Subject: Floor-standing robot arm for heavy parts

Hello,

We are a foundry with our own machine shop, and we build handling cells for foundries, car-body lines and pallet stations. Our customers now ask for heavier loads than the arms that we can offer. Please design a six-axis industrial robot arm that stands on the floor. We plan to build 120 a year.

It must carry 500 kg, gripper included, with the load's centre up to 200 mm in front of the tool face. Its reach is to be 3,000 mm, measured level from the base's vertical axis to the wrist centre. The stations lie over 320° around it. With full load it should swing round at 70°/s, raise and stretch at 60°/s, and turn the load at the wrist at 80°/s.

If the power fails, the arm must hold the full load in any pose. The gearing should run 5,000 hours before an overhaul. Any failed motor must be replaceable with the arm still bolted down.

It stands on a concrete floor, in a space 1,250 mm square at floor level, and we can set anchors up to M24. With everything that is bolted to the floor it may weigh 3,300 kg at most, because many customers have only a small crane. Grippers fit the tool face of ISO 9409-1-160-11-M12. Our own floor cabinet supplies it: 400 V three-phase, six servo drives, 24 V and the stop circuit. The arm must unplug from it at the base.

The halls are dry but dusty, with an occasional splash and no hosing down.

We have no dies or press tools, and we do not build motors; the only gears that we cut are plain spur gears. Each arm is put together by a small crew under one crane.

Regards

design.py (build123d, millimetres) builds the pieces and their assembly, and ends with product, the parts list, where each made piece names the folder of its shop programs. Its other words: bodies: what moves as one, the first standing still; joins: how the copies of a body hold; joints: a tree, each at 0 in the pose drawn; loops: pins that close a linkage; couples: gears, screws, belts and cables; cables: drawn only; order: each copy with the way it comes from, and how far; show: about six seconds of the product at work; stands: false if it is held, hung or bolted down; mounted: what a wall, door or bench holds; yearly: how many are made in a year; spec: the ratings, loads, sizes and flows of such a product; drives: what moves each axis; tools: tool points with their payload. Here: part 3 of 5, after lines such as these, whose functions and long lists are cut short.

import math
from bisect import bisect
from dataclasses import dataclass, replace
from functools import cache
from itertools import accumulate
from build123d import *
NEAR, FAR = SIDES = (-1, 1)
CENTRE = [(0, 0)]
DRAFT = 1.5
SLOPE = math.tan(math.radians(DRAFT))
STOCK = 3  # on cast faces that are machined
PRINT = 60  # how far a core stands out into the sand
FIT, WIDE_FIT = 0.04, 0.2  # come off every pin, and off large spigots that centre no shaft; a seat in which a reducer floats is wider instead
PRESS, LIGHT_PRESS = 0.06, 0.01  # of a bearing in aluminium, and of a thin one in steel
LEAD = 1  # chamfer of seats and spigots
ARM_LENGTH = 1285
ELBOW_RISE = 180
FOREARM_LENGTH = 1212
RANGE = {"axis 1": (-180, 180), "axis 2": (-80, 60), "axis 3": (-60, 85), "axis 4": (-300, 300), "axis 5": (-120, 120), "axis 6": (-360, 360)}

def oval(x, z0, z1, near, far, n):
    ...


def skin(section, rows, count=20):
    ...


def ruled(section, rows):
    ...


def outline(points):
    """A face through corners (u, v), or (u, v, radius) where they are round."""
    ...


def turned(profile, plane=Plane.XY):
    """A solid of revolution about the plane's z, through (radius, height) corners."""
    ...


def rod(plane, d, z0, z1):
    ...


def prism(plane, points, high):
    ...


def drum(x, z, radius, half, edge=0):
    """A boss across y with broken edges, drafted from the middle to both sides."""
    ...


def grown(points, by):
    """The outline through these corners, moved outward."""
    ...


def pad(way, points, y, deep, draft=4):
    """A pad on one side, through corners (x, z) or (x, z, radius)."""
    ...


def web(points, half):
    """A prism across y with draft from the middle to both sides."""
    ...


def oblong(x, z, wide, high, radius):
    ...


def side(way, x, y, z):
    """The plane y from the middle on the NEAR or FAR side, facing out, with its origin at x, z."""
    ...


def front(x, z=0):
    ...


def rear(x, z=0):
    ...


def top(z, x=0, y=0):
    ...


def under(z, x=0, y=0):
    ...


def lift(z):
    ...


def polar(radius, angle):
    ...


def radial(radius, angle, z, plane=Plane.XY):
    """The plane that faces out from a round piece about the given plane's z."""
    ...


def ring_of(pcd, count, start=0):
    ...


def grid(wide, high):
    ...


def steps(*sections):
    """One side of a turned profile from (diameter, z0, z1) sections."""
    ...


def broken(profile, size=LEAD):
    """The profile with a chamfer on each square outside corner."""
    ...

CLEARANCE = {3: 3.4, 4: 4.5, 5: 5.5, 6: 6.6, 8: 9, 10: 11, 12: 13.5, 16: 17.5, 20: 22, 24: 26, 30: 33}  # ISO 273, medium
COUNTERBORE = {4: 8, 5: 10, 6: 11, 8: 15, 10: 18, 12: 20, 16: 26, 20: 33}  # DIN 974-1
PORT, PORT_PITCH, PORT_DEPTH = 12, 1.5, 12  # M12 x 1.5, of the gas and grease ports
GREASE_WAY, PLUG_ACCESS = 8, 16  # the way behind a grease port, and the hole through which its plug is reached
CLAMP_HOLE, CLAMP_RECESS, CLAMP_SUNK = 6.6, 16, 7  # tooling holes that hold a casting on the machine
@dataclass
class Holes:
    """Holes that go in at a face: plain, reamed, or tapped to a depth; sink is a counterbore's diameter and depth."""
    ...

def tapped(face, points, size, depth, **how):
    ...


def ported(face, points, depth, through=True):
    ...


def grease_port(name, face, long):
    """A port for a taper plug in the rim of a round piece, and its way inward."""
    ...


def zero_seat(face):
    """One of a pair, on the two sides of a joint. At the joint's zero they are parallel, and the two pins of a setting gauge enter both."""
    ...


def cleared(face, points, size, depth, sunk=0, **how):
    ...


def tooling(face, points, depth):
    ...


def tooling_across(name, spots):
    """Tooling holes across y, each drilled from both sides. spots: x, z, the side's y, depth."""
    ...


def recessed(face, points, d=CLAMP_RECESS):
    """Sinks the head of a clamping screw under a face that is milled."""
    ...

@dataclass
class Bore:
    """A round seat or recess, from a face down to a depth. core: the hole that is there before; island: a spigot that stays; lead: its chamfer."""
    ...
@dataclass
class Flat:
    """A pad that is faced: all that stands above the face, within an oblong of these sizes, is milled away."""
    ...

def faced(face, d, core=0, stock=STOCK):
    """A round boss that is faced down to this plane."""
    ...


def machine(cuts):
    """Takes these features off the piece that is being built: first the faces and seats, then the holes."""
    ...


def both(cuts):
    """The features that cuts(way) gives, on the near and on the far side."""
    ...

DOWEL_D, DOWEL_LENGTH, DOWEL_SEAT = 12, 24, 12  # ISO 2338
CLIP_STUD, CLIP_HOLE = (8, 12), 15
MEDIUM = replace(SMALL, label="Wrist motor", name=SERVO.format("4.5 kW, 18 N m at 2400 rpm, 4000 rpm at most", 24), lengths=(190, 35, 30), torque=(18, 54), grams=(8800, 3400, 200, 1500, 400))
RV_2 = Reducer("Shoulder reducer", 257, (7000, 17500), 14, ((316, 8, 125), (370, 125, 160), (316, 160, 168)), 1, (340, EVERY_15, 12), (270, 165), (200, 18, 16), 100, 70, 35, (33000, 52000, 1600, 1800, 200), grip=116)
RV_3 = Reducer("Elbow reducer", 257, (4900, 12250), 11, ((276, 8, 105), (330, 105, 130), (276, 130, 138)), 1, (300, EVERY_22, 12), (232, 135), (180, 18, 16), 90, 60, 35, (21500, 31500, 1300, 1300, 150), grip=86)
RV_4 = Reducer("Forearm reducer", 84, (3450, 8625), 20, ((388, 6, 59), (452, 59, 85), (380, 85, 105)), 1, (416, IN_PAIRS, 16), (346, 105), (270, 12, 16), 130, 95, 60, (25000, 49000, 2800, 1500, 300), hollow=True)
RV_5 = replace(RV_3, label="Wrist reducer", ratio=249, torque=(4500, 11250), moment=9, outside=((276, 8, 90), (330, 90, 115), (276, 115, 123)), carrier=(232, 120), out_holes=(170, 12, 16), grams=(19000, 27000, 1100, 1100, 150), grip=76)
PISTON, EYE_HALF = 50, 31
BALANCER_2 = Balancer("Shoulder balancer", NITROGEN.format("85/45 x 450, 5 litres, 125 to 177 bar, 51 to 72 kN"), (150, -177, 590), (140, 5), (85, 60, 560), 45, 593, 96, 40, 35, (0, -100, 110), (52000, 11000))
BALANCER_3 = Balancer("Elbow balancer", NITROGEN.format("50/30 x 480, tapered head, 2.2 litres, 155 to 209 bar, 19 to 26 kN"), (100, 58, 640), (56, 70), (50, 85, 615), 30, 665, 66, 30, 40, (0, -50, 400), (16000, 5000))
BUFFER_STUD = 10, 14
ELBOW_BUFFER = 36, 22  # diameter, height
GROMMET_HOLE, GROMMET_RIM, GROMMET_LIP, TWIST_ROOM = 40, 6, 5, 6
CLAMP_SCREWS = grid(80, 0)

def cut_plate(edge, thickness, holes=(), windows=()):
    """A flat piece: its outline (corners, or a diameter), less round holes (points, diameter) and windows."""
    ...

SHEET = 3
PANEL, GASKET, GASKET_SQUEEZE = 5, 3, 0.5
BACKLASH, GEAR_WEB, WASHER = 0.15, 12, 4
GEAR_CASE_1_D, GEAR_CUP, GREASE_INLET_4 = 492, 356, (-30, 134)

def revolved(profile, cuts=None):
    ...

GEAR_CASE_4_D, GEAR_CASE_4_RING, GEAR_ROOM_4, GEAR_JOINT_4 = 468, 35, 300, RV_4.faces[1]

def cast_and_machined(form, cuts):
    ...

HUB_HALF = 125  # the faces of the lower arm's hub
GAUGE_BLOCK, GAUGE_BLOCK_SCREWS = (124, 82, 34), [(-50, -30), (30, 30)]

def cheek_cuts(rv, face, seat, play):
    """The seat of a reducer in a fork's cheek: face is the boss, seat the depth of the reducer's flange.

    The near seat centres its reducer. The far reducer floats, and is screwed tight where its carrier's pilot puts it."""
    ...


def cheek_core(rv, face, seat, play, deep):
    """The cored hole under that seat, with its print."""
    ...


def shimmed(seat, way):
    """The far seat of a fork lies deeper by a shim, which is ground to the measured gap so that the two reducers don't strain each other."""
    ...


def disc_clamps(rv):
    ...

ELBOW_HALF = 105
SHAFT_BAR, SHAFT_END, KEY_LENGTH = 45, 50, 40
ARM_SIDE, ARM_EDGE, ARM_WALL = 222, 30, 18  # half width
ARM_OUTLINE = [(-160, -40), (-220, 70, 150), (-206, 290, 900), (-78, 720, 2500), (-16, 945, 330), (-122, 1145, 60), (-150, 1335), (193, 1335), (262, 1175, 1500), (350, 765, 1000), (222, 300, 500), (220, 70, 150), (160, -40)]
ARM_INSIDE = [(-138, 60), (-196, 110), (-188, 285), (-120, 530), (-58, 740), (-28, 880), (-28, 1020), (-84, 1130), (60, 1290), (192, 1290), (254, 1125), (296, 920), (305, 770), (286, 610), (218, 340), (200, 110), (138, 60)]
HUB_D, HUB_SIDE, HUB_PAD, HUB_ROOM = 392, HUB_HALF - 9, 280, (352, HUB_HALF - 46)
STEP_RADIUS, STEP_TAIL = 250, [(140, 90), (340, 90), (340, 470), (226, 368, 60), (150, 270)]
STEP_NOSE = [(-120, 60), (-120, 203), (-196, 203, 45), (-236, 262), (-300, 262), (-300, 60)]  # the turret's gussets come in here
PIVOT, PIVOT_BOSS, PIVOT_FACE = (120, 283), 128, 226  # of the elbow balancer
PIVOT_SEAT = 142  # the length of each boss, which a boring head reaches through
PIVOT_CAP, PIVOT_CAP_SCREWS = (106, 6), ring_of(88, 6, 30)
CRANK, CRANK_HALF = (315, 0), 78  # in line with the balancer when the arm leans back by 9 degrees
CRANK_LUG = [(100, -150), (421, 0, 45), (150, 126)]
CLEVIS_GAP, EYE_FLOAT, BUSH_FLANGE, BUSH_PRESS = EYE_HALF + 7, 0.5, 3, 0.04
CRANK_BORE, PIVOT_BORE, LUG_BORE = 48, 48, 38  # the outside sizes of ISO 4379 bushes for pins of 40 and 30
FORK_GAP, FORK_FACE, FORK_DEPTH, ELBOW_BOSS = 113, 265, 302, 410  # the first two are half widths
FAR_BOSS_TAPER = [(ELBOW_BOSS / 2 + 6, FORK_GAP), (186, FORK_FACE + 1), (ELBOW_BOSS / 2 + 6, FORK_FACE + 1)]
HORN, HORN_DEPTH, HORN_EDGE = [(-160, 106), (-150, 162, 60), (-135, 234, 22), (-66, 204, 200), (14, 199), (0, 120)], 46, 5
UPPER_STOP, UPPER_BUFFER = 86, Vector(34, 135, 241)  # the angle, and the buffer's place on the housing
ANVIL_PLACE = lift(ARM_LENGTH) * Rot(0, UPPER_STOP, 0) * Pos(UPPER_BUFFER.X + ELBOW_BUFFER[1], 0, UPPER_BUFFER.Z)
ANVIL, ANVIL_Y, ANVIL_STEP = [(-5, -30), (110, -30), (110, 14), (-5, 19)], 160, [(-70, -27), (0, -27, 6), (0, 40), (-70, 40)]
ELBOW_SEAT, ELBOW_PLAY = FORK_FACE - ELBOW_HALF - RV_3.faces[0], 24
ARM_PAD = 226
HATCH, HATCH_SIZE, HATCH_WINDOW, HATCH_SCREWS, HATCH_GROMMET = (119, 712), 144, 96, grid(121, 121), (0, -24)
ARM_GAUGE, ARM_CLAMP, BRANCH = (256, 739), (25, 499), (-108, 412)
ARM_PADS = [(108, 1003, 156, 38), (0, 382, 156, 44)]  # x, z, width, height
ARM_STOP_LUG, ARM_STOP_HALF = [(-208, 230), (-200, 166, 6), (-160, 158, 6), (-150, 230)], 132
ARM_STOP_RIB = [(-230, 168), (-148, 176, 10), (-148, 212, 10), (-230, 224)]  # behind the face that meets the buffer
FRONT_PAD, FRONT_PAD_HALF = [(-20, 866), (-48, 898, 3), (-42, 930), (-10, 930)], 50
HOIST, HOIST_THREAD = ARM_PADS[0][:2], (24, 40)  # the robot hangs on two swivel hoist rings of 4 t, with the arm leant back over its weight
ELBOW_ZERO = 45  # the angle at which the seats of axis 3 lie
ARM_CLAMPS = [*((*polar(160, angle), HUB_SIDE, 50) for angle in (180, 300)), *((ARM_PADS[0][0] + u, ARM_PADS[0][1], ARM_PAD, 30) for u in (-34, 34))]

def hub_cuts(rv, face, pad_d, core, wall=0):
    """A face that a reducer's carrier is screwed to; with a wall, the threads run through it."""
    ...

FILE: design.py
ARM_CUTS = {
    **tooling_across("tooling hole", ARM_CLAMPS),
    **both(lambda way: {"hoist ring hole": tapped(side(way, HOIST[0], ARM_PAD, HOIST[1]), CENTRE, *HOIST_THREAD, through=True)}),
    "axis 2 zero seat": zero_seat(Plane((-HUB_D / 2, HUB_SIDE - 20, 0), z_dir=(-1, 0, 0))),
    "axis 3 zero seat": zero_seat(radial(ELBOW_BOSS / 2 + 3, -ELBOW_ZERO, 16, side(FAR, 0, FORK_GAP, ARM_LENGTH))),
    **both(lambda way: hub_cuts(RV_2, side(way, 0, HUB_HALF, 0), HUB_PAD, RV_2.pilot - 2 * STOCK)),
    **both(lambda way: cheek_cuts(RV_3, side(way, 0, FORK_FACE, ARM_LENGTH), shimmed(ELBOW_SEAT, way), ELBOW_PLAY)),
    **both(lambda way: {
        "crank face": faced(side(way, CRANK[0], CRANK_HALF, CRANK[1]), 74),
        "crank bore": Holes(side(way, CRANK[0], CRANK_HALF, CRANK[1]), CENTRE, CRANK_BORE, CRANK_HALF - CLEVIS_GAP + 1, through=True, reamed=True, over=STOCK + 1),
        "pivot face": faced(side(way, PIVOT[0], PIVOT_FACE, PIVOT[1]), PIVOT_BOSS),
        "pivot bore": Holes(side(way, PIVOT[0], PIVOT_FACE, PIVOT[1]), CENTRE, PIVOT_BORE, PIVOT_SEAT + 1, through=True, reamed=True, over=STOCK + 1),
        "pivot cap screw holes": tapped(side(way, PIVOT[0], PIVOT_FACE, PIVOT[1]), PIVOT_CAP_SCREWS, 5, 12),
        "hatch face": Flat(side(way, HATCH[0], ARM_PAD, HATCH[1]), HATCH_SIZE + 12, HATCH_SIZE + 12),
        "hatch screw holes": tapped(side(way, HATCH[0], ARM_PAD, HATCH[1]), HATCH_SCREWS, 6, 12),
    }),
    "gauge pad": Flat(side(NEAR, ARM_GAUGE[0], ARM_PAD, ARM_GAUGE[1]), 140, 96),
    "gauge screw holes": tapped(side(NEAR, ARM_GAUGE[0], ARM_PAD, ARM_GAUGE[1]), GAUGE_BLOCK_SCREWS, 6, 12),
    "clamp pad": Flat(side(NEAR, ARM_CLAMP[0], ARM_PAD, ARM_CLAMP[1]), 140, 54),
    "clamp screw holes": tapped(side(NEAR, ARM_CLAMP[0], ARM_PAD, ARM_CLAMP[1]), CLAMP_SCREWS, 6, 12),
    "branch hole": Bore(side(NEAR, BRANCH[0], ARM_SIDE + 1, BRANCH[1]), GROMMET_HOLE, ARM_WALL + 3),
    "upper bracket holes": tapped(side(NEAR, ARM_PADS[0][0], ARM_PAD, ARM_PADS[0][1]), grid(116, 0), 6, 12),
    "lower bracket holes": tapped(side(NEAR, ARM_PADS[1][0], ARM_PAD, ARM_PADS[1][1]), grid(116, 0), 6, 12),
}


def horn():
    with BuildPart() as cast:
        add(pad(NEAR, HORN, FORK_FACE, HORN_DEPTH + 2, 8))
        fillet(cast.faces().sort_by(Axis.Y)[0].edges(), HORN_EDGE)
    return lift(ARM_LENGTH) * cast.part


def across_far_cheek(points):
    """A prism about the anvil, which widens from inside the fork out through the far cheek."""
    return ANVIL_PLACE * pad(NEAR, points, 10 - FORK_GAP, FORK_FACE - FORK_GAP, DRAFT)


@cache
def arm_form():
    """The pattern's shape, without the prints of its rooms."""
    relief = [(0, HUB_SIDE), (STEP_RADIUS - 8, HUB_SIDE), (STEP_RADIUS, HUB_SIDE + 8), (STEP_RADIUS + 4, ARM_SIDE - 18), (STEP_RADIUS + 9, ARM_SIDE - 8), (STEP_RADIUS + 18, ARM_SIDE - 2), (STEP_RADIUS + 32, ARM_SIDE + 1), (0, ARM_SIDE + 1)]
    with BuildPart() as form:
        add(web(ARM_OUTLINE, ARM_SIDE))
        fillet([edge for way in SIDES for edge in form.edges().filter_by_position(Axis.Y, way * ARM_SIDE - 1, way * ARM_SIDE + 1) if 0 < edge.center().Z < 1330], ARM_EDGE)
        for way in SIDES:
            add(turned(relief, side(way, 0, 0, 0)), mode=Mode.SUBTRACT)
            add([pad(-way, STEP_TAIL, -HUB_SIDE, ARM_SIDE, 8), pad(-way, STEP_NOSE, -HUB_SIDE, HUB_SIDE, 8)], mode=Mode.SUBTRACT)
        add([drum(0, 0, HUB_D / 2, HUB_SIDE - 1, 8), drum(0, 0, HUB_PAD / 2, HUB_HALF + STOCK), drum(*PIVOT, PIVOT_BOSS / 2, PIVOT_FACE + STOCK)])
        add([drum(0, ARM_LENGTH, ELBOW_BOSS / 2, FORK_FACE, 5) - turned(FAR_BOSS_TAPER, side(FAR, 0, 0, ARM_LENGTH)), web(CRANK_LUG, CRANK_HALF - 2), drum(*CRANK, 36, CRANK_HALF + STOCK), web(ARM_STOP_LUG, ARM_STOP_HALF), web(FRONT_PAD, FRONT_PAD_HALF)])
        add([horn(), ANVIL_PLACE * pad(FAR, ANVIL, ANVIL_Y, ANVIL_Y - FORK_GAP + 5, DRAFT)])
        add(across_far_cheek(ANVIL_STEP), mode=Mode.SUBTRACT)
        add(web(oblong(0, -HUB_D / 2 + 10, 70, 36, 5), 18))  # where the metal comes in
        add([pad(way, oblong(*HATCH, HATCH_SIZE, HATCH_SIZE, 10), ARM_PAD + STOCK, 12) for way in SIDES])
        add([*(pad(NEAR, oblong(*spot, 8), ARM_PAD, 10, 15) for spot in ARM_PADS), pad(FAR, oblong(*ARM_PADS[0], 8), ARM_PAD, 10, 15)])
        add([pad(NEAR, oblong(*ARM_GAUGE, 120, 82, 6), ARM_PAD + STOCK, 40, 2), pad(NEAR, oblong(*ARM_CLAMP, 126, 40, 8), ARM_PAD + STOCK, 12)])
    return form.part


def arm_rooms():
    """The rooms that open to the outside: fork, clevis and cored holes."""
    return {
        "fork": drum(0, ARM_LENGTH, FORK_DEPTH, FORK_GAP),
        "behind the horn": lift(ARM_LENGTH) * (pad(NEAR, grown(HORN, 12), FORK_FACE - HORN_DEPTH, FORK_FACE - HORN_DEPTH - FORK_GAP + 10, DRAFT) - drum(0, 0, ELBOW_BOSS / 2, FORK_FACE, 5)),
        "clevis": web([(190, -150, 10), (410, -150, 10), (410, 110, 10), (236, 110, 10), (236, -50, 60)], CLEVIS_GAP),
        "hub bores": drum(0, 0, RV_2.pilot / 2 - STOCK - SLOPE * 105, HUB_HALF + PRINT),
        "pivot bores": drum(*PIVOT, PIVOT_BORE / 2 - STOCK - SLOPE * (PIVOT_SEAT + PRINT), PIVOT_FACE + PRINT),
        "hatches": web(oblong(*HATCH, HATCH_WINDOW, HATCH_WINDOW, 24), ARM_SIDE + PRINT),
        **both(lambda way: {"cheek": cheek_core(RV_3, side(way, 0, FORK_FACE, ARM_LENGTH), shimmed(ELBOW_SEAT, way), ELBOW_PLAY, FORK_FACE - FORK_GAP + 20)}),
    }


@cache
def arm_core():
    half, ease = ARM_SIDE - ARM_WALL, 14
    with BuildPart() as core:
        rings = [(grown(ARM_INSIDE, -ease), half), (ARM_INSIDE, half - ease), (ARM_INSIDE, ease - half), (grown(ARM_INSIDE, -ease), -half)]
        add(Solid.make_loft([Plane.XZ.offset(y) * outline(ring).outer_wire() for ring, y in rings], ruled=True))
        for way in SIDES:
            add(rod(side(way, 0, HUB_SIDE - ARM_WALL - 2, 0), 2 * (STEP_RADIUS + ARM_WALL + 8), 0, 120), mode=Mode.SUBTRACT)
            add(pad(-way, grown(STEP_TAIL, ARM_WALL + 4), ARM_WALL - HUB_SIDE, ARM_SIDE, 8), mode=Mode.SUBTRACT)
            add(pad(-way, oblong(-200, 150, 200, 190, 10), ARM_WALL - HUB_SIDE, HUB_SIDE, 8), mode=Mode.SUBTRACT)  # the wall behind the step's nose
            add(turned([(0, PIVOT_FACE - PIVOT_SEAT), (46, PIVOT_FACE - PIVOT_SEAT), (54, ARM_SIDE), (0, ARM_SIDE)], side(way, PIVOT[0], 0, PIVOT[1])), mode=Mode.SUBTRACT)
            add(rod(side(way, 0, HUB_ROOM[1], 0), HUB_PAD - 20, 0, 60), mode=Mode.SUBTRACT)
            add(turned([(0, -HOIST_THREAD[1]), (22, -HOIST_THREAD[1]), (30, 0), (0, 0)], side(way, HOIST[0], ARM_PAD, HOIST[1])), mode=Mode.SUBTRACT)
            add(turned([(0, 150), (176, 150), (ELBOW_BOSS / 2 + 14, ARM_SIDE), (0, ARM_SIDE)], side(way, 0, 0, ARM_LENGTH)), mode=Mode.SUBTRACT)
        add([web(ARM_STOP_RIB, HUB_SIDE), across_far_cheek(grown(ANVIL_STEP, ARM_WALL + 4))], mode=Mode.SUBTRACT)
        add(drum(0, 0, HUB_ROOM[0] / 2 - 2, HUB_ROOM[1] - 1, 10))
        for room in arm_rooms().values():
            add(room)
    return core.part


def make_lower_arm():
    with BuildPart() as arm:
        add(arm_form())
        add(arm_core(), mode=Mode.SUBTRACT)
        machine(ARM_CUTS)
    return arm.part


LUG_HALF, PIN_HEAD = 68, 6
PIVOT_PIN = broken([(0, 0.3 - PIVOT_FACE), *steps((BALANCER_3.pivot - FIT, 0.3 - PIVOT_FACE, PIVOT_FACE - 0.3)), (0, PIVOT_FACE - 0.3)])
PIVOT_CAP_PROFILE = broken([(0, 0), *steps((PIVOT_CAP[0], 0, PIVOT_CAP[1])), (0, PIVOT_CAP[1])])
PIVOT_CAP_CUTS = {"screw holes": cleared(top(PIVOT_CAP[1]), PIVOT_CAP_SCREWS, 5, PIVOT_CAP[1])}


def eye_pin(d, half):
    """A headed pin for a rod's eye; a washer and a screw draw it tight. Its profile and its tapped hole."""
    profile = broken([(0, -half - PIN_HEAD), *steps((d + 16, -half - PIN_HEAD, -half), (d - FIT, -half, half - 0.5)), (0, half - 0.5)])
    return profile, {"screw hole": tapped(top(half - 0.5), CENTRE, 12, 26)}


def eye_bush(pin, d, half):
    """Pressed into an ear from its outer face, z = 0, up to its flange; the pair is then reamed in line."""
    end = EYE_HALF + EYE_FLOAT - half
    return broken([*steps((d + BUSH_PRESS, end, 0), (d + 10, 0, BUSH_FLANGE)), *steps((pin, BUSH_FLANGE, end))], 0.5)


CRANK_PIN, ELBOW_PIN = eye_pin(BALANCER_2.pin, CRANK_HALF + BUSH_FLANGE), eye_pin(BALANCER_3.pin, LUG_HALF + BUSH_FLANGE)
CRANK_BUSH, ELBOW_BUSH = eye_bush(BALANCER_2.pin, CRANK_BORE, CRANK_HALF), eye_bush(BALANCER_3.pin, LUG_BORE, LUG_HALF)
SLEEVE_LENGTH = PIVOT_FACE - EYE_HALF - EYE_FLOAT  # from the cap to the barrel's eye
PIVOT_SLEEVE = broken([*steps((PIVOT_BORE - FIT, -SLEEVE_LENGTH, 0)), *steps((BALANCER_3.pivot, 0, -SLEEVE_LENGTH))], 0.5)


def make_crank_bush():
    return revolved(CRANK_BUSH)


def make_elbow_bush():
    return revolved(ELBOW_BUSH)


def make_pivot_sleeve():
    return revolved(PIVOT_SLEEVE)


def make_pivot_pin():
    return revolved(PIVOT_PIN)


def make_pivot_cap():
    return revolved(PIVOT_CAP_PROFILE, PIVOT_CAP_CUTS)


def make_crank_pin():
    return revolved(*CRANK_PIN)


def make_elbow_pin():
    return revolved(*ELBOW_PIN)


def make_hatch():
    return cut_plate(oblong(0, 0, HATCH_SIZE, HATCH_SIZE, 10), SHEET, [(HATCH_SCREWS, CLEARANCE[6]), ([HATCH_GROMMET], GROMMET_HOLE)])


# ---------------------------------------------------------------- Conduit clamps and gauge blocks

CONDUIT, CLAMP_LENGTH, CLAMP_WIDTH, SADDLE, STRAP, CLAMP_EAR = 50, 102, 30, 46, 7, 10
CLAMP_BORE = CONDUIT - 1
SADDLE_CUTS = {"screw holes": cleared(top(SADDLE), CLAMP_SCREWS, 6, SADDLE)}
STRAP_CUTS = {"screw holes": cleared(top(CLAMP_EAR), CLAMP_SCREWS, 6, CLAMP_EAR)}
# The clamps on the two joint discs turn on a shoulder screw, so that the conduit on both sides of a clamp shares the joint's bend
SWIVEL_SCREW, SWIVEL_BUSH, SWIVEL_FLOAT = (10, 12, 16, 7, 8, 13), (12, 18, 1), 0.2  # ISO 7379: shoulder, head and thread, each with its length; outside, flange, its thickness
SWIVEL_WEB = SWIVEL_SCREW[1] - SWIVEL_BUSH[2] - SWIVEL_FLOAT
SWIVEL_CUTS = {
    "bush hole": Holes(top(SADDLE), CENTRE, SWIVEL_BUSH[0], SADDLE, through=True, reamed=True, sink=(SWIVEL_SCREW[2] + 2, SADDLE - SWIVEL_WEB)),
    "screw holes": tapped(top(SADDLE), CLAMP_SCREWS, 6, 18),
}


def saddle_outline():
    with BuildSketch() as sketch:
        add(outline([(-CLAMP_LENGTH / 2, 0, 2), (CLAMP_LENGTH / 2, 0, 2), (CLAMP_LENGTH / 2, SADDLE, 2), (-CLAMP_LENGTH / 2, SADDLE, 2)]))
        with Locations((0, SADDLE)):
            Circle(CLAMP_BORE / 2, mode=Mode.SUBTRACT)
    return sketch.face()


def strap_outline():
    with BuildSketch() as sketch:
        Circle(CONDUIT / 2 + STRAP)
        Rectangle(CLAMP_LENGTH, 2 * CLAMP_EAR)
        fillet([v for v in sketch.vertices() if abs(v.X) < CLAMP_LENGTH / 2 - 1 and v.Y > 1], 4.5)
        Circle(CLAMP_BORE / 2, mode=Mode.SUBTRACT)
        Rectangle(2 * CLAMP_LENGTH, 2 * CONDUIT, align=(Align.CENTER, Align.MAX), mode=Mode.SUBTRACT)
    return sketch.face()


def clamp_half(face, cuts):
    with BuildPart() as half:
        extrude(Plane.XZ * face, CLAMP_WIDTH / 2, both=True)
        machine(cuts)
    return half.part


def make_clamp_saddle():
    return clamp_half(saddle_outline(), SADDLE_CUTS)


def make_swivel_saddle():
    return clamp_half(saddle_outline(), SWIVEL_CUTS)


def make_clamp_strap():
    return clamp_half(strap_outline(), STRAP_CUTS)


def make_swivel_bush():
    """The saddle lies on its flange, at z = 0."""
    d, flange, thick = SWIVEL_BUSH
    return revolved([*steps((flange, -thick, 0), (d + BUSH_PRESS, 0, SWIVEL_WEB)), *steps((SWIVEL_SCREW[0] + FIT, SWIVEL_WEB, -thick))])


def make_swivel_screw():
    """Its shoulder stands on z = 0."""
    d, long, head, high, thread, deep = SWIVEL_SCREW
    with BuildPart() as screw:
        add(turned(broken([(0, -deep), *steps((thread, -deep, 0), (d - FIT, 0, long), (head, long, long + high)), (0, long + high)], 0.4)))
        with BuildSketch(top(long + high)):
            RegularPolygon(2.5, 6, major_radius=False)
        extrude(amount=-4, mode=Mode.SUBTRACT)
    return screw.part


GAS_WAY, GAS_LEVEL = 4, 13
GAUGE_PORT, SWITCH_PORT = top(GAUGE_BLOCK[2], -10, 0), top(GAUGE_BLOCK[2], 40, 0)
END_PORT, SIDE_PORT = front(-GAUGE_BLOCK[0] / 2, GAS_LEVEL), side(NEAR, 40, GAUGE_BLOCK[1] / 2, GAS_LEVEL)
GAUGE_BLOCK_CUTS = {
    "screw holes": cleared(top(GAUGE_BLOCK[2]), GAUGE_BLOCK_SCREWS, 6, GAUGE_BLOCK[2], 7),
    **{f"{name} port": ported(face, CENTRE, PORT_DEPTH + 1, through=False) for name, face in (("gauge", GAUGE_PORT), ("switch", SWITCH_PORT), ("end", END_PORT), ("side", SIDE_PORT))},
    "long gas way": Holes(END_PORT, CENTRE, 2 * GAS_WAY, GAUGE_BLOCK[0] / 2 + 46),
    "cross gas way": Holes(SIDE_PORT, CENTRE, GAS_WAY, GAUGE_BLOCK[1] / 2 + 4),
}


def make_gauge_block():
    with BuildPart() as block:
        add(prism(Plane.XY, oblong(0, 0, *GAUGE_BLOCK[:2], 4), GAUGE_BLOCK[2]))
        machine(GAUGE_BLOCK_CUTS)
    return block.part


# ---------------------------------------------------------------- Elbow housing: origin on axis 3, the forearm toward -x

RV_4_X = -455  # the output face of the axis 4 reducer
HOUSING_FACE = RV_4_X + GEAR_JOINT_4 + GEAR_CASE_4_RING
HOUSING_FLANGE = 456, 36
# Sections along x: x, bottom, top, half width near and far, fullness
HOUSING = [(-320, -38, 396, 197, 197, 2.5), (-275, -34, 393, 197, 197, 2.7), (-245, -19, 391, 197, 197, 2.9), (-215, 8, 389, 195, 195, 3), (-180, 42, 384, 190, 190, 3), (-130, 56, 377, 173, 173, 3), (-67, 56, 368, 146, 146, 3), (-14, 50, 351, 124, 124, 3.1), (14, 40, 323, 112, 112, 3.2), (40, 30, 275, 103, 103, 3.5), (80, 10, 228, 93, 93, 3.8), (160, 10, 166, 86, 86, 3.8), (215, 30, 90, 56, 56, 3.8)]
HOUSING_INSIDE = [(-312, 1, 359, 179, 179, 2.1), (-270, -12, 372, 180, 180, 2.6), (-240, 4, 374, 180, 180, 2.9), (-205, 42, 371, 176, 176, 3), (-170, 66, 366, 169, 169, 3), (-67, 74, 353, 128, 128, 3), (-22, 70, 336, 109, 109, 3.1), (2, 62, 310, 99, 99, 3.2), (26, 54, 266, 90, 90, 3.5), (68, 34, 216, 78, 78, 3.8), (146, 60, 158, 68, 68, 3.8)]
CHEEK_ROOM, HOUSING_WAIST, HOUSING_HUB, HOUSING_WALL = 214, 100, 244, 16
BACK_ROOM = 40, 10  # the centre of a second hollow, which clears the back of the lower arm when the arm is stretched
HOUSING_HUB_ROOM = 100, 66  # radius and half width; it is closed, and passes the grease from one reducer to the other
HOUSING_WEB, HOUSING_WEB_HALF = [(-276, -24), (-90, -134, 60), (-30, -110), (-30, 70), (-276, 70)], 16  # from the stop boss to the hub, under the bowl
LUG, LUG_OUTLINE = (250, -14), [(60, -100), (196, -112, 60), (306, -16, 39), (196, 110), (60, 110)]
LUG_ROOM = [(112, -30, 8), (188, 8, 20), (186, 70, 30), (140, 140), (80, 140), (80, 80)]
ROD_SLOT = [(-60, -124), (204, -8), (222, 32, 20), (380, 32, 10), (380, -260, 10), (-60, -260, 10)]
STOP_BOSS, STOP_BOSS_HALF = [(-320, -64, 6), (-256, -64, 6), (-256, 0), (-320, 0)], 55
# Past its range the buffer under the side lug meets the near cheek of the lower arm, at -62 degrees, and may be pressed in until -64.5
SIDE_LUG_X, SIDE_LUG_Y = -284, 150
SIDE_LUG = oblong(SIDE_LUG_X, -29, 40, 58, 8)
ELBOW_BUFFER_SEAT = Plane((SIDE_LUG_X, ELBOW_BUFFER[0] / 2 - SIDE_LUG_Y, SIDE_LUG[0][1] - SLOPE * ELBOW_BUFFER[0] / 2), (1, 0, 0), (0, -SLOPE, -1))  # on the lug's draft
UPPER_LUG, UPPER_LUG_Y = [(-50, -21), (0, -21, 3), (0, 21, 3), (-50, 45)], 156  # about the upper buffer's seat, behind the plug cover
UPPER_BUFFER_SEAT = Plane(UPPER_BUFFER + (SLOPE * (UPPER_LUG_Y - UPPER_BUFFER.Y), 0, 0), (0, 0, 1), (1, SLOPE, 0))  # on the lug's draft
SIDE_PLATE_Y, SIDE_PAD = 201, [(-290, 40, 8), (-146, 40, 8), (-146, 349, 14), (-290, 349, 8)]
SIDE_PLATE = [(-290, 40, 8), (-219, 40, 3), (-206, 96, 200), (-146, 168, 6), (-146, 332, 8), (-290, 332, 8)]
SIDE_PLATE_SCREWS, SIDE_WINDOW = [(-275, 318), (-278, 176), (-164, 186), (-251, 53), (-160, 318)], (-218, 255, 70, 70)
SIDE_PLATE_THICKNESS, SIDE_RECESS = 8, (24, 4)  # each screw lies in a recess that runs out over the edge: width, depth
SIDE_RECESS_WAYS = [(-1, 1), (-1, 0), (1, 0), (0, -1), (1, 1)]
SIDE_PLATE_CUTS = {
    f"recess {k + 1}": Flat(top(SIDE_PLATE_THICKNESS - SIDE_RECESS[1], x + 12 * u, z + 12 * v), *(SIDE_RECESS[0] + 24 * abs(way) for way in (u, v)), SIDE_RECESS[1])
    for k, ((x, z), (u, v)) in enumerate(zip(SIDE_PLATE_SCREWS, SIDE_RECESS_WAYS))
}
HOUSING_CLAMPS = [(x, z, LUG_HALF, LUG_HALF - CLEVIS_GAP + 4) for x, z in ((140, -84), (170, -84), (200, -74))]
HUB_CLAMPS = {way: [polar(RV_3.out_holes[0] / 2, -way * angle) for angle in range(-10, 251, 20)] for way in SIDES}
# The plugs of the axis 4 motor are reached through a window in the far side
PLUG_PAD_TURN = 22
PLUG_PAD = Plane((-72, 154, 280), (*polar(1, -PLUG_PAD_TURN), 0), (*polar(1, 90 - PLUG_PAD_TURN), 0))
PLUG_COVER_SIZE, PLUG_WINDOW_SIZE, PLUG_COVER_SCREWS = (140, 106, 14), (100, 74, 18), grid(120, 86)
HOUSING_FRONT = front(HOUSING_FACE, ELBOW_RISE)
HOUSING_CUTS = {
    **tooling_across("tooling hole", HOUSING_CLAMPS),
    **both(lambda way: {"tooling recesses": recessed(side(way, 0, ELBOW_HALF, 0), HUB_CLAMPS[way], 21)}),
    **both(lambda way: {"tooling holes in the hub": tooling(side(way, 0, ELBOW_HALF, 0), HUB_CLAMPS[way], ELBOW_HALF - HOUSING_HUB_ROOM[1] + 4)}),
    **both(lambda way: hub_cuts(RV_3, side(way, 0, ELBOW_HALF, 0), HOUSING_HUB, RV_3.pilot - 2 * STOCK, ELBOW_HALF - HOUSING_HUB_ROOM[1])),
    **both(lambda way: {"lug face": faced(side(way, LUG[0], LUG_HALF, LUG[1]), 52)}),
    "lug bores": Holes(side(NEAR, LUG[0], LUG_HALF, LUG[1]), CENTRE, LUG_BORE, 2 * LUG_HALF, through=True, reamed=True),
    "side face": Flat(side(NEAR, -216, SIDE_PLATE_Y, 195), 156, 322, 14),
    "side plate screw holes": tapped(side(NEAR, 0, SIDE_PLATE_Y, 0), SIDE_PLATE_SCREWS, 6, 12),
    "plug cover screw holes": tapped(PLUG_PAD, PLUG_COVER_SCREWS, 5, 12),
    "buffer hole": tapped(ELBOW_BUFFER_SEAT, CENTRE, BUFFER_STUD[0], 18, over=4),
    "upper buffer hole": tapped(UPPER_BUFFER_SEAT, CENTRE, BUFFER_STUD[0], 18, over=1),
    "flange face": faced(HOUSING_FRONT, HOUSING_FLANGE[0], GEAR_CUP - 10),
    "gear case pilot": Bore(HOUSING_FRONT, GEAR_CUP, 50, GEAR_CUP - 2 * STOCK, lead=LEAD),
    "reducer screw holes": tapped(HOUSING_FRONT, RV_4.case_points, 16, 22),
    "grease access": Holes(radial(HOUSING_FLANGE[0] / 2, *GREASE_INLET_4, rear(RV_4_X, ELBOW_RISE)), CENTRE, PLUG_ACCESS, (HOUSING_FLANGE[0] - GEAR_CUP) / 2 + 1, through=True),
    "zero seat": zero_seat(radial(239, -ELBOW_ZERO, 0, side(FAR, 0, 30, 0))),
}


def flange_print(face, d, deep):
    """A round flange behind the face, which runs on as a core print with a pointed end."""
    return turned([(0, -deep - 0.15 * d), (d / 2 - 4, -deep), (d / 2, 4 - deep), (d / 2, PRINT), (0, PRINT + 0.15 * d)], face)


def flange_core(face, d, bore, deep, past):
    """The core that fills that print and leaves the face its stock."""
    return turned([(0, -deep), *steps((bore, -deep, STOCK), (d + 2 * past, STOCK, PRINT + past)), (0, PRINT + 0.15 * d + past)], face)


def across_plug_pad(size, y, deep):
    """A pad on the far side whose outline has this size in the slanted face."""
    long, high, radius = size
    return pad(FAR, oblong(PLUG_PAD.origin.X, PLUG_PAD.origin.Z, long * PLUG_PAD.x_dir.X, high, radius), y, deep, DRAFT)


def upper_lug():
    """It leans on the plug cover's pad, and leaves the cover its way out."""
    long, high, radius = PLUG_COVER_SIZE
    return Pos(UPPER_BUFFER.X, 0, UPPER_BUFFER.Z) * pad(FAR, UPPER_LUG, UPPER_LUG_Y, UPPER_LUG_Y, DRAFT) - prism(PLUG_PAD, oblong(0, 0, long + 6, 2 * high, radius), PRINT)


@cache
def housing_form():
    """The pattern's shape, without the prints of its rooms."""
    with BuildPart() as form:
        add(skin(oval, HOUSING, 30))
        add(pad(NEAR, SIDE_PAD, SIDE_PLATE_Y + STOCK, 98, DRAFT))
        for room in (side(way, x, 0, z) for way in SIDES for x, z in (*CENTRE, BACK_ROOM)):
            add(turned([(0, HOUSING_WAIST), (CHEEK_ROOM - 5, HOUSING_WAIST), (CHEEK_ROOM - 1, HOUSING_WAIST + 4), (CHEEK_ROOM + 3, 240), (0, 240)], room), mode=Mode.SUBTRACT)
        add([flange_print(HOUSING_FRONT, *HOUSING_FLANGE), drum(0, 0, HOUSING_HUB / 2, ELBOW_HALF + STOCK)])
        add([web(LUG_OUTLINE, LUG_HALF - 2), drum(*LUG, 25, LUG_HALF + STOCK), web(STOP_BOSS, STOP_BOSS_HALF), pad(NEAR, SIDE_LUG, SIDE_LUG_Y, SIDE_LUG_Y, DRAFT)])
        add([web(HOUSING_WEB, HOUSING_WEB_HALF), split(across_plug_pad(PLUG_COVER_SIZE, 190, 150), PLUG_PAD, Keep.BOTTOM, Mode.PRIVATE)])
        add(upper_lug())
    return form.part


def housing_rooms():
    return {
        "rod slot": web(ROD_SLOT, CLEVIS_GAP),
        "hub bores": drum(0, 0, RV_3.pilot / 2 - STOCK - SLOPE * 80, ELBOW_HALF + PRINT),
        "side window": pad(NEAR, oblong(-222, 255, 84, 90, 12), SIDE_PLATE_Y + PRINT, 150, DRAFT),
        "plug window": across_plug_pad(PLUG_WINDOW_SIZE, 220, 160),
    }


@cache
def housing_core(past=1):
    with BuildPart() as core:
        add(ruled(oval, HOUSING_INSIDE))
        for way in SIDES:
            add(rod(side(way, 0, HOUSING_WAIST - HOUSING_WALL, 0), 2 * (CHEEK_ROOM + HOUSING_WALL), 0, 140), mode=Mode.SUBTRACT)
        add(web(LUG_ROOM, 42))
        add(rod(Plane.XZ, HOUSING_HUB - 12, -ELBOW_HALF, ELBOW_HALF), mode=Mode.SUBTRACT)
        add(drum(0, 0, *HOUSING_HUB_ROOM, 6) - web(grown(ROD_SLOT, HOUSING_WALL), CLEVIS_GAP + HOUSING_WALL))
        add(flange_core(HOUSING_FRONT, HOUSING_FLANGE[0], GEAR_CUP - 2 * STOCK, 45, past))
        for room in housing_rooms().values():
            add(room)
    return core.part


def make_elbow_housing():
    with BuildPart() as housing:
        add(housing_form())
        add(housing_core(), mode=Mode.SUBTRACT)
        machine(HOUSING_CUTS)
    return housing.part


def make_plug_cover():
    return cut_plate(oblong(0, 0, *PLUG_COVER_SIZE), SHEET, [(PLUG_COVER_SCREWS, CLEARANCE[5])])

def make_plug_gasket():
    return cut_plate(oblong(0, 0, *PLUG_COVER_SIZE), GASKET, [(PLUG_COVER_SCREWS, CLEARANCE[5])], [oblong(0, 0, *PLUG_WINDOW_SIZE)])


def side_plate_blank():
    return cut_plate(SIDE_PLATE, SIDE_PLATE_THICKNESS, [(SIDE_PLATE_SCREWS, CLEARANCE[6])], [oblong(*SIDE_WINDOW, 5)])


def make_side_plate():
    return cast_and_machined(side_plate_blank(), SIDE_PLATE_CUTS)


# The adapter and the red ring between the axis 4 reducer and the forearm; their z points to the wrist
ADAPTER_D, ADAPTER, ADAPTER_SPIGOT, ADAPTER_PLATE = 420, 45, 5, 55
STOP_LUG, STOP_SCREW_AT = (236, 56), 223  # reach and width; for a block that narrows the range, which is not fitted
RED_RING, RED_RING_BORE, RED_RING_BEADS, RED_RING_SEAT = 55, 300, (434, 414), 26
FOREARM_FLANGE = 380, 28
FOREARM_SCREWS = [polar(177.5, half + 34 + 16 * k) for half in (0, 180) for k in range(8)]
FOREARM_DOWEL = [(170, 0)]
RING_CLAMPS = [polar(172, half + way * 17) for half in (0, 180) for way in SIDES]
ADAPTER_OUTLET = radial(ADAPTER_D / 2, RV_4.outlet, 20)
ADAPTER_CUTS = {
    "tooling holes": tooling(under(0), RING_CLAMPS, ADAPTER_PLATE),
    "tooling recesses": recessed(under(0), RING_CLAMPS),
    "front tooling recesses": Holes(top(ADAPTER), RING_CLAMPS, CLAMP_RECESS, CLAMP_SUNK, over=ADAPTER_PLATE - ADAPTER),
    "carrier face": faced(under(0), 2 * STOP_LUG[0] + 8, 110, 2),
    **RV_4.seat(under(0), RV_4.pilot - 10, ADAPTER + ADAPTER_SPIGOT + 1),
    "spigot face": faced(top(ADAPTER + ADAPTER_SPIGOT), 2 * STOP_LUG[0] + 8, 110),
    "ring spigot": Bore(top(ADAPTER + ADAPTER_SPIGOT), 2 * STOP_LUG[0] + 10, ADAPTER_SPIGOT, island=RED_RING_BORE + 6 - WIDE_FIT, lead=LEAD, rim=True),
    "carrier screw holes": cleared(top(ADAPTER + ADAPTER_SPIGOT), RV_4.out_points, 16, ADAPTER + ADAPTER_SPIGOT, 22),
    "forearm screw holes": tapped(top(ADAPTER), FOREARM_SCREWS, 12, 27),
    **both(lambda way: {"stop screw hole": tapped(side(way, -STOP_SCREW_AT, STOP_LUG[1] / 2, ADAPTER / 2), CENTRE, 12, 16)}),
    **grease_port("grease outlet", ADAPTER_OUTLET, 80),
    "grease way": Holes(under(0), RV_4.grease_way.points, GREASE_WAY, ADAPTER_OUTLET.origin.Z + 4),
    "zero seat": zero_seat(front(-STOP_LUG[0], ADAPTER - 12)),
}
RED_RING_CUTS = {
    "tooling holes": tooling(under(0), RING_CLAMPS, RED_RING),
    "tooling recesses": recessed(under(0), RING_CLAMPS),
    "front tooling recesses": recessed(top(RED_RING - RED_RING_SEAT), RING_CLAMPS),
    "adapter face": faced(under(0), RED_RING_BEADS[0], RED_RING_BORE - 10),
    "adapter pilot": Bore(under(0), RED_RING_BORE + 6, ADAPTER_SPIGOT + 2, RED_RING_BORE - 4, lead=LEAD),
    "forearm seat": Bore(top(RED_RING), FOREARM_FLANGE[0], RED_RING_SEAT, RED_RING_BORE - 4, lead=LEAD),
    "screw holes": cleared(top(RED_RING - RED_RING_SEAT), FOREARM_SCREWS, 12, RED_RING - RED_RING_SEAT),
    "dowel hole": Holes(top(RED_RING - RED_RING_SEAT), FOREARM_DOWEL, DOWEL_D, DOWEL_SEAT, reamed=True),
}


def adapter_outline():
    with BuildSketch() as sketch:
        Circle(ADAPTER_D / 2)
        Rectangle(STOP_LUG[0], STOP_LUG[1], align=(Align.MAX, Align.CENTER))
        Circle(RV_4.pilot / 2 - 4, mode=Mode.SUBTRACT)
    return sketch.face()


def make_adapter():
    with BuildPart() as adapter:
        extrude(top(-2) * adapter_outline(), ADAPTER_PLATE)
        machine(ADAPTER_CUTS)
    return adapter.part


RED_RING_PARTING = 14
RED_RING_NOTCH = [(-STOCK - 1, 206), (RED_RING_PARTING, 214), (30, 205), (42, 204), (RED_RING + 1, 196)]  # it marks the zero of axis 4: z, radius of its root


def red_ring_form():
    (wide, narrow), seat, bore = (d / 2 for d in RED_RING_BEADS), RED_RING - RED_RING_SEAT + STOCK, RED_RING_BORE / 2
    beads = [(wide - 7, -STOCK), (wide - 2, 5), (wide, RED_RING_PARTING), (wide - 2, 22), (wide - 8, 28), (narrow + 1, 30), (narrow, 42), (narrow - 2, 50), (narrow - 7, RED_RING)]
    with BuildPart() as form:
        add(turned([*beads, (FOREARM_FLANGE[0] / 2 - STOCK + 0.5, RED_RING), (FOREARM_FLANGE[0] / 2 - STOCK, seat), (bore - 1, seat), (bore - 2, RED_RING_PARTING), (bore - 1, -STOCK)]))
        add(ruled(lambda z, root: Wire.make_polygon([(-root, 0, z), (-root - 12, 12, z), (-root - 12, -12, z)]), RED_RING_NOTCH), mode=Mode.SUBTRACT)
    return form.part


def make_red_ring():
    return cast_and_machined(red_ring_form(), RED_RING_CUTS)


# ---------------------------------------------------------------- Forearm: origin at the wrist centre, x toward the elbow

FOREARM_END = FOREARM_LENGTH + RV_4_X - ADAPTER - RED_RING + RED_RING_SEAT
FOREARM_NECK = FOREARM_END - FOREARM_FLANGE[1]
# One skin from axis 5 to the neck: x, half height, and how much deeper the belly hangs. Then, for the near and the far flank, the y and z
# of its rim, how far its crown runs level
FOREARM_SKIN = [
    (0, 194, 0, 242, 185, 80, 160, 188, 232, 112, 15, 15, 113),
    (60, 193, 0, 242, 181, 100, 175, 187, 232, 111, 20, 20, 113),
    (118, 187, 4, 242, 172, 130, 190, 182, 232, 110, 30, 30, 112),
    (180, 175, 13, 242, 153, 145, 200, 170, 232, 109, 44, 44, 111),
    (235, 163, 19, 242, 133, 142, 196, 154, 232, 108, 58, 58, 110),
    (290, 156, 15, 242, 110, 128, 178, 136, 232, 107, 70, 70, 109),
    (345, 152, 7, 242, 95, 118, 152, 110, 232, 106, 82, 80, 108),
    (400, 151, 2, 242, 91, 112, 128, 97, 231, 84, 88, 96, 100),
    (426, 150, 0, 240, 82, 104, 136, 96, 200, 48, 80, 150, 88),
    (444, 149, 0, 206, 50, 80, 200, 88, 180, 28, 72, 176, 84),
    (474, 149, 0, 174, 20, 80, 174, 86, 161, 12, 78, 161, 83),
    (520, 149, 0, 156, 4, 84, 156, 84, 152, 4, 83, 152, 83),
    (590, 154, 0, 154, 4, 85, 154, 85, 154, 4, 85, 154, 85),
    (FOREARM_NECK + 6, 164, 0, 164, 4, 91, 164, 91, 164, 4, 91, 164, 91),
]
FOREARM_INSIDE = [
    (215, 150, 16, 168, 108, 96, 156, 146, 132, 70, 44, 80, 106),
    (290, 140, 14, 172, 90, 100, 146, 126, 138, 60, 54, 84, 102),
    (345, 137, 6, 174, 68, 96, 138, 110, 140, 40, 68, 106, 90),
    (428, 135, 0, 174, 32, 84, 140, 84, 140, 16, 72, 130, 78),
    (474, 134, 0, 154, 12, 74, 154, 76, 139, 8, 73, 139, 75),
    (520, 134, 0, 140, 4, 76, 140, 76, 137, 4, 75, 137, 75),
    (FOREARM_NECK, 130, 0, 130, 4, 72, 130, 72, 130, 4, 72, 130, 72),
]
WRIST_HALF, WRIST_GAP, COVER_Y, FAR_CHEEK_Y = 95, 103, 235, 225
ROUND_END = 185
FAR_CHEEK = [(-112, -112, 108), (400, -105, 50), (400, 105, 50), (-112, 112, 108)]
FAR_COVER_SCREWS = [(-100, 0), *((x, way * 98) for x in (0, 170, 340) for way in SIDES)]
WRIST_SLOT = [(0, WRIST_GAP), (184, WRIST_GAP), (228, 160), (250, 170), (370, 170)]  # radius about axis 5 and half width
SCOOP, SCOOP_RIDGE = 182, 28  # the radius of the hollows that take the wrist's ring at both ends of its swing; half the height of the ridge between them
FORK_WALL = 17
CHEEK_POCKET = [(40, -150, 10), (150, -147, 80), (213, -118, 16), (213, 118, 16), (150, 147, 80), (40, 150, 10)]
BELLY, BELLY_BOSS = [(296, -130), (304, -172), (400, -162, 40), (440, -130)], (368, -133, 40)
NECK_BOSS = 466, -139, 15
FOREARM_CLIP, FOREARM_CLIP_WALL = side(FAR, 465, 170, 0), 40  # anchors the wrist's harness
BELT_CENTRES, MOTOR_PLATE_Y, MOTOR_PLATE = 312, 208, (188, 144, 12)
MOTOR_PLATE_SCREWS = grid(160, 116)
MOTOR_WINDOW, MOTOR_WINDOW_Y, MOTOR_WAY = (142, 136, 28), 193, (134, 134, 34)  # for the motor's flange and for its body, which slide 3 each way
COVER_SCREWS = [(-174, 0), *((0, way * 174) for way in SIDES), *((241, way * 118) for way in SIDES), (416, 0)]
SUPPORT_BEARING, SUPPORT_Y = (90, 140, 24), 112  # 6018
CHANNEL_FLOOR = SUPPORT_Y + SUPPORT_BEARING[2] + 2
WRIST_SEAT, WRIST_PLAY = COVER_Y - WRIST_HALF - RV_5.faces[0], 4
FOREARM_SIDE_CLAMPS, FOREARM_ROOT_CLAMPS = ([(x, way * z) for way in SIDES] for x, z in ((BELT_CENTRES, 94), (186, 32)))
FOREARM_RECESS, DEEP_RECESS = 18, 52
POCKET_FLOOR = COVER_Y - WRIST_SEAT + STOCK - 9
FOREARM_CUTS = {
    "near tooling recesses": recessed(side(NEAR, 0, COVER_Y, 0), FOREARM_SIDE_CLAMPS, FOREARM_RECESS),
    "near tooling holes": tooling(side(NEAR, 0, COVER_Y - CLAMP_SUNK, 0), FOREARM_SIDE_CLAMPS, 86),
    "near tooling holes at the root": tooling(side(NEAR, 0, POCKET_FLOOR, 0), FOREARM_ROOT_CLAMPS, POCKET_FLOOR - WRIST_GAP + 3),
    "far tooling recesses": Holes(side(FAR, 0, FAR_CHEEK_Y, 0), FOREARM_SIDE_CLAMPS, FOREARM_RECESS, DEEP_RECESS, over=STOCK + 1),
    "far tooling holes": tooling(side(FAR, 0, FAR_CHEEK_Y - DEEP_RECESS, 0), FOREARM_SIDE_CLAMPS, 86),
    "far tooling holes at the root": tooling(side(FAR, 0, CHANNEL_FLOOR, 0), FOREARM_ROOT_CLAMPS, CHANNEL_FLOOR - WRIST_GAP + 3),
    "cover face": Flat(side(NEAR, 125, COVER_Y, 0), 640, 390),
    **cheek_cuts(RV_5, side(NEAR, 0, COVER_Y, 0), WRIST_SEAT, WRIST_PLAY),
    "motor plate seat": Flat(side(NEAR, BELT_CENTRES, MOTOR_PLATE_Y, 0), MOTOR_PLATE[0] + 8, MOTOR_PLATE[1] + 8, COVER_Y - MOTOR_PLATE_Y),
    "motor plate screw holes": tapped(side(NEAR, BELT_CENTRES, MOTOR_PLATE_Y, 0), MOTOR_PLATE_SCREWS, 8, 16),
    "cover screw holes": tapped(side(NEAR, 0, COVER_Y, 0), COVER_SCREWS, 5, 14),
    "far cover face": Flat(side(FAR, 144, FAR_CHEEK_Y, 0), 530, 240),
    "support bearing seat": Bore(side(FAR, 0, CHANNEL_FLOOR, 0), SUPPORT_BEARING[1] - PRESS, SUPPORT_BEARING[2] + 2, 124, lead=LEAD, over=1),
    "far cover screw holes": tapped(side(FAR, 0, FAR_CHEEK_Y, 0), FAR_COVER_SCREWS, 5, 12),
    "flange screw holes": cleared(rear(FOREARM_END), FOREARM_SCREWS, 12, FOREARM_FLANGE[1] + 10, over=STOCK + 1),
    "flange face": faced(rear(FOREARM_END), FOREARM_FLANGE[0] + 2 * STOCK, 240),
    "flange spigot": Bore(rear(FOREARM_END), FOREARM_FLANGE[0] + 16, FOREARM_FLANGE[1] + 2, island=FOREARM_FLANGE[0] - WIDE_FIT, lead=LEAD, rim=True),
    "dowel hole": Holes(rear(FOREARM_END), FOREARM_DOWEL, DOWEL_D, DOWEL_SEAT + 2, reamed=True),
    "screw seat": Bore(front(FOREARM_NECK - 10), FOREARM_FLANGE[0] + 16, 10, island=330),
    "clip hole": tapped(FOREARM_CLIP, CENTRE, CLIP_STUD[0], FOREARM_CLIP_WALL, through=True),
    "zero seat": zero_seat(top(FAR_CHEEK[-1][1] + 2, 40, FAR_CHEEK_Y - 35)),
}


def fork_flanks(x, crown, near, far):
    """Half of the forearm's section at x: two curves from the crown, above or below, to the rims of the cheeks."""
    up = math.copysign(1, crown)
    return [Edge.make_bezier((x, 0, crown), (x, way * level, crown - up * SLOPE * level), (x, way * y, up * z), (x, way * rim_y, up * rim_z)) for way, (rim_y, rim_z, level, y, z) in zip(SIDES, (near, far))]


def fork_section(x, high, belly, *flanks):
    near, far = flanks[:5], flanks[5:]
    upper, lower = fork_flanks(x, high, near, far), fork_flanks(x, -high - belly, (*near[:4], near[4] + belly), far)
    return Wire([upper[0], Edge.make_line(upper[0] @ 1, lower[0] @ 1), *lower, Edge.make_line(lower[1] @ 1, upper[1] @ 1), upper[1]])


def round_ends():
    """The forearm's first section, swung about axis 5."""
    x, high, _, *flanks = FOREARM_SKIN[0]
    near, far = fork_flanks(x, high, flanks[:5], flanks[5:])
    rims = [near @ 1, Vector(0, (near @ 1).Y, 0), Vector(0, (far @ 1).Y, 0), far @ 1]
    return Solid.revolve(Face(Wire([near, *Wire.make_polygon(rims, close=False).edges(), far])), -180, Axis.Y)


@cache
def forearm_form():
    """The pattern's shape, without the prints of its rooms."""
    with BuildPart() as form:
        add([skin(fork_section, FOREARM_SKIN, 44), round_ends()])
        split(bisect_by=side(NEAR, 0, COVER_Y + STOCK, 0), keep=Keep.BOTTOM)
        split(bisect_by=side(FAR, 0, FAR_CHEEK_Y + STOCK, 0), keep=Keep.BOTTOM)
        add([web(BELLY, 34), drum(*BELLY_BOSS, 45, 8), drum(*NECK_BOSS, 72, 4), turned([(0, -16), (18, -16), (14, 0), (0, 0)], FOREARM_CLIP)])
        add(flange_print(rear(FOREARM_END), FOREARM_FLANGE[0] + 2 * STOCK, 50) & web(oblong(FOREARM_NECK - STOCK + 200, 0, 400, 600, 10), 200))
    return form.part


def scoop(wall=0):
    """All that lies ahead of the fork's root: a half round that leans with the wrist at each end of its range."""
    lean, half, reach = math.radians(RANGE["axis 5"][1] - 90), SCOOP + wall, WRIST_SLOT[-1][0] + 30

    def section(z):
        x = abs(z) * math.tan(lean)
        nose = Edge.make_ellipse(half / math.cos(lean), half, top(z, x), start_angle=-90, end_angle=90)
        return Wire([nose, *Wire.make_polygon([(x, half, z), (-reach, half, z), (-reach, -half, z), (x, -half, z)], close=False).edges()])

    return ruled(section, [(-reach,), (-SCOOP_RIDGE,), (SCOOP_RIDGE,), (reach,)])


@cache
def wrist_slot(wall=0):
    """The room in which the wrist swings: a slot that widens where the wrist's ring passes."""
    profile = [(max(r - wall / 2, 0), y + wall) for r, y in WRIST_SLOT]
    radius, half = profile[-1]
    return turned([*profile, (radius + SLOPE * half, 0), *((r, -y) for r, y in profile[::-1])], side(FAR, 0, 0, 0)) & scoop(wall)


def forearm_rooms():
    floor = POCKET_FLOOR + 10
    dish = turned([(0, floor), (168, floor), (172, POCKET_FLOOR), (214, POCKET_FLOOR), (260, floor + 27), (260, 320), (0, 320)], side(NEAR, 0, 0, 0))
    mouth = FAR_CHEEK_Y + PRINT
    return {
        "wrist slot": wrist_slot(),
        "reducer": cheek_core(RV_5, side(NEAR, 0, COVER_Y, 0), WRIST_SEAT, WRIST_PLAY, COVER_Y - WRIST_GAP + 20),
        "cheek pocket": dish & pad(NEAR, CHEEK_POCKET, COVER_Y + PRINT, 130, 1.2),
        "motor window": pad(NEAR, oblong(BELT_CENTRES, 0, *MOTOR_WINDOW), COVER_Y + PRINT, COVER_Y + PRINT - MOTOR_WINDOW_Y, 1.2),
        "motor way": pad(NEAR, oblong(BELT_CENTRES, 0, *MOTOR_WAY), COVER_Y + PRINT, 150, 1.2),
        "cable channel": pad(FAR, [(-80, -80, 77), (372, -76, 30), (372, 76, 30), (-80, 80, 77)], mouth, mouth - CHANNEL_FLOOR, DRAFT) - wrist_slot(FORK_WALL - 1),
        "cable window": pad(FAR, oblong(292, 0, 152, 132, 24), mouth, mouth - 100, DRAFT),
    }


@cache
def forearm_core(past=1):
    with BuildPart() as core:
        add(skin(fork_section, FOREARM_INSIDE, 16))
        add(turned([(0, -FOREARM_CLIP_WALL), (14, -FOREARM_CLIP_WALL), (22, 0), (0, 0)], FOREARM_CLIP), mode=Mode.SUBTRACT)
        add(scoop(FORK_WALL), mode=Mode.SUBTRACT)
        add(flange_core(rear(FOREARM_END), FOREARM_FLANGE[0] + 2 * STOCK, 250, FOREARM_FLANGE[1] + 10, past))
        add(rod(side(FAR, 0, WRIST_GAP - 10, 0), 126, 0, 60))
        for room in forearm_rooms().values():
            add(room)
    return core.part


def make_forearm():
    with BuildPart() as forearm:
        add(forearm_form())
        add(forearm_core(), mode=Mode.SUBTRACT)
        machine(FOREARM_CUTS)
    return forearm.part


# The cover's crown along x: x, half height, depth. Its joint face lies at y = 0.
CROWN = [*((-x, z, z * 60 / ROUND_END) for x, z in (polar(ROUND_END, angle) for angle in (5, 15, 30, 45, 60, 75, 90))), (118, 173, 60), (235, 136, 53), (290, 112, 46), (360, 88, 30)]
CROWN_INSIDE = [(-175, 30, 7), (-164, 67, 19), (-145, 102, 30), (-120, 130, 38), (-90, 153, 45), (-60, 167, 50), (-30, 175, 52), (0, 177, 53), (60, 173, 53), (118, 165, 53), (175, 150, 51), (235, 128, 46), (290, 104, 39), (350, 80, 25)]
COVER_BOX, COVER_FLAT, COVER_WALL, COVER_GRIP = (280, 0, 292, 184), 43, 6, 14
COVER_CUTS = {
    "screw holes": cleared(side(FAR, 0, 0, 0), COVER_SCREWS, 5, 60, over=STOCK + 1),
    "tooling recesses": Holes(side(FAR, 0, 0, 0), COVER_SCREWS, 15, 4, over=STOCK + 1),
    "joint face": Flat(side(FAR, 120, 0, 0), 630, 390),
    **{f"screw seat {k + 1}": Bore(side(NEAR, x, COVER_FLAT + 2, z), 12, COVER_FLAT + 2 - COVER_GRIP) for k, (x, z) in enumerate(COVER_SCREWS)},
}


def dome(x, half, deep):
    return oval(x, -half, half, deep, 0, 2)


@cache
def cover_shapes():
    """The pattern and the core, both without the print."""
    x, z, long, high = COVER_BOX
    with BuildPart() as room:
        add(ruled(dome, CROWN_INSIDE))
        add(pad(NEAR, oblong(x, z, long - 2 * COVER_WALL - 6, high - 2 * COVER_WALL - 6, 10), COVER_FLAT + STOCK - COVER_WALL, COVER_FLAT + STOCK - COVER_WALL))
        add([turned([(0, -60), (14, -60), (11, 1), (0, 1)], side(FAR, u, 0, v)) for u, v in COVER_SCREWS], mode=Mode.SUBTRACT)
    with BuildPart() as form:
        add(skin(dome, CROWN, 30))
        add(pad(NEAR, oblong(x, z, long - 6, high - 6, 16), COVER_FLAT + STOCK, COVER_FLAT + STOCK))
    return Pos(0, STOCK, 0) * form.part, Pos(0, STOCK, 0) * room.part


def make_forearm_cover():
    form, core = cover_shapes()
    return cast_and_machined(form - core, COVER_CUTS)


def make_far_cover():
    return cut_plate(FAR_CHEEK, SHEET, [(FAR_COVER_SCREWS, CLEARANCE[5])])


# The belt drive of axis 5: HTD 8M, 32 teeth on both pulleys
BELT_PITCH, BELT_WIDTH, BELT_BACK, PULLEY_TEETH = 8, 20, 2.2, 32
PULLEY_D = BELT_PITCH * PULLEY_TEETH / math.pi - 1.37  # the cords lie 0.686 above the teeth
GROOVE_ROOT, GROOVE_TIP, GROOVE_DEPTH = 2.65, 0.85, 3.6  # ISO 13050, H8M: radii and depth
PULLEY_Y = MOTOR_PLATE_Y + MEDIUM.collar[1]
INPUT_BEARING, INPUT_SEAL, STUB_COLLAR = (45, 68, 12), (50, 62, 5), 7  # 6909; the seal runs on the stub shaft's collar
PULLEY_HUB, PULLEY_WEB, PULLEY_END, PULLEY_FLANGE = 17, 35, 41, 90
PULLEY = broken([*steps((INPUT_BEARING[0] + LIGHT_PRESS, 0, INPUT_BEARING[2]), (50, INPUT_BEARING[2], PULLEY_HUB - 3), (PULLEY_FLANGE, PULLEY_HUB - 3, PULLEY_HUB), (PULLEY_D, PULLEY_HUB, PULLEY_END)), *steps((42, PULLEY_END, PULLEY_WEB), (MEDIUM.shaft[0], PULLEY_WEB, 0))], 0.5)
PULLEY_CAP = broken([*steps((42 - FIT, 0, PULLEY_END - PULLEY_WEB + 0.1), (PULLEY_FLANGE, PULLEY_END - PULLEY_WEB + 0.1, 9)), *steps((COUNTERBORE[8], 9, WASHER), (CLEARANCE[8], WASHER, 0))], 0.5)
STUB_KEYS = [(RV_5.shaft, -33, KEY_LENGTH), (MEDIUM.shaft[0], 17, 28)]
STUB = broken([(0, -59), *steps((RV_5.shaft - FIT, -59, -STUB_COLLAR), (INPUT_SEAL[0], -STUB_COLLAR, 0), (MEDIUM.shaft[0] - FIT, 0, PULLEY_WEB - 0.5)), (0, PULLEY_WEB - 0.5)], 0.5)
STUB_CUTS = {"screw hole": tapped(top(PULLEY_WEB - 0.5), CENTRE, 8, 16)}
MOTOR_PLATE_CUTS = {"motor pilot": Bore(top(MOTOR_PLATE[2]), MEDIUM.spigot, MOTOR_PLATE[2] + 0.5, MEDIUM.spigot - 4, lead=LEAD), "motor screw holes": tapped(top(MOTOR_PLATE[2]), MEDIUM.bolts, MEDIUM.bolt, MOTOR_PLATE[2], through=True)}
TENSION_SLOT = 15
CAP_THICKNESS, CAP_HOLE, CAP_RECESS, CAP_BOSS = 25, 58, 9, (100, 6)  # the boss in its recess: diameter, and how deep it lies
RETAINER, RETAINER_SCREWS = (116, 64, 1), ring_of(104, 4)  # outside, bore, thickness; it holds the bearing's outer ring in its seat
INPUT_CAP_CUTS = {
    "tooling holes": tooling(under(0), disc_clamps(RV_5), CAP_THICKNESS),
    "reducer pilot": Bore(under(0), RV_5.spigot, CAP_RECESS, CAP_BOSS[0], lead=LEAD, ring=True),
    "boss face": Bore(under(0), CAP_BOSS[0] + 6, CAP_BOSS[1], CAP_HOLE),
    "seal seat": Bore(under(CAP_BOSS[1]), INPUT_SEAL[1], CAP_THICKNESS - INPUT_BEARING[2] - CAP_BOSS[1] + 1, CAP_HOLE, lead=0.5),
    "bearing seat": Bore(top(CAP_THICKNESS), INPUT_BEARING[1] - LIGHT_PRESS, INPUT_BEARING[2], CAP_HOLE, lead=0.5),
    "screw holes": cleared(top(CAP_THICKNESS), RV_5.case_points, 12, CAP_THICKNESS, 13),
    "grease ports": ported(top(CAP_THICKNESS), grid(0, 190), CAP_THICKNESS - CAP_RECESS),
    "retainer screw holes": tapped(top(CAP_THICKNESS), RETAINER_SCREWS, 4, 9),
}
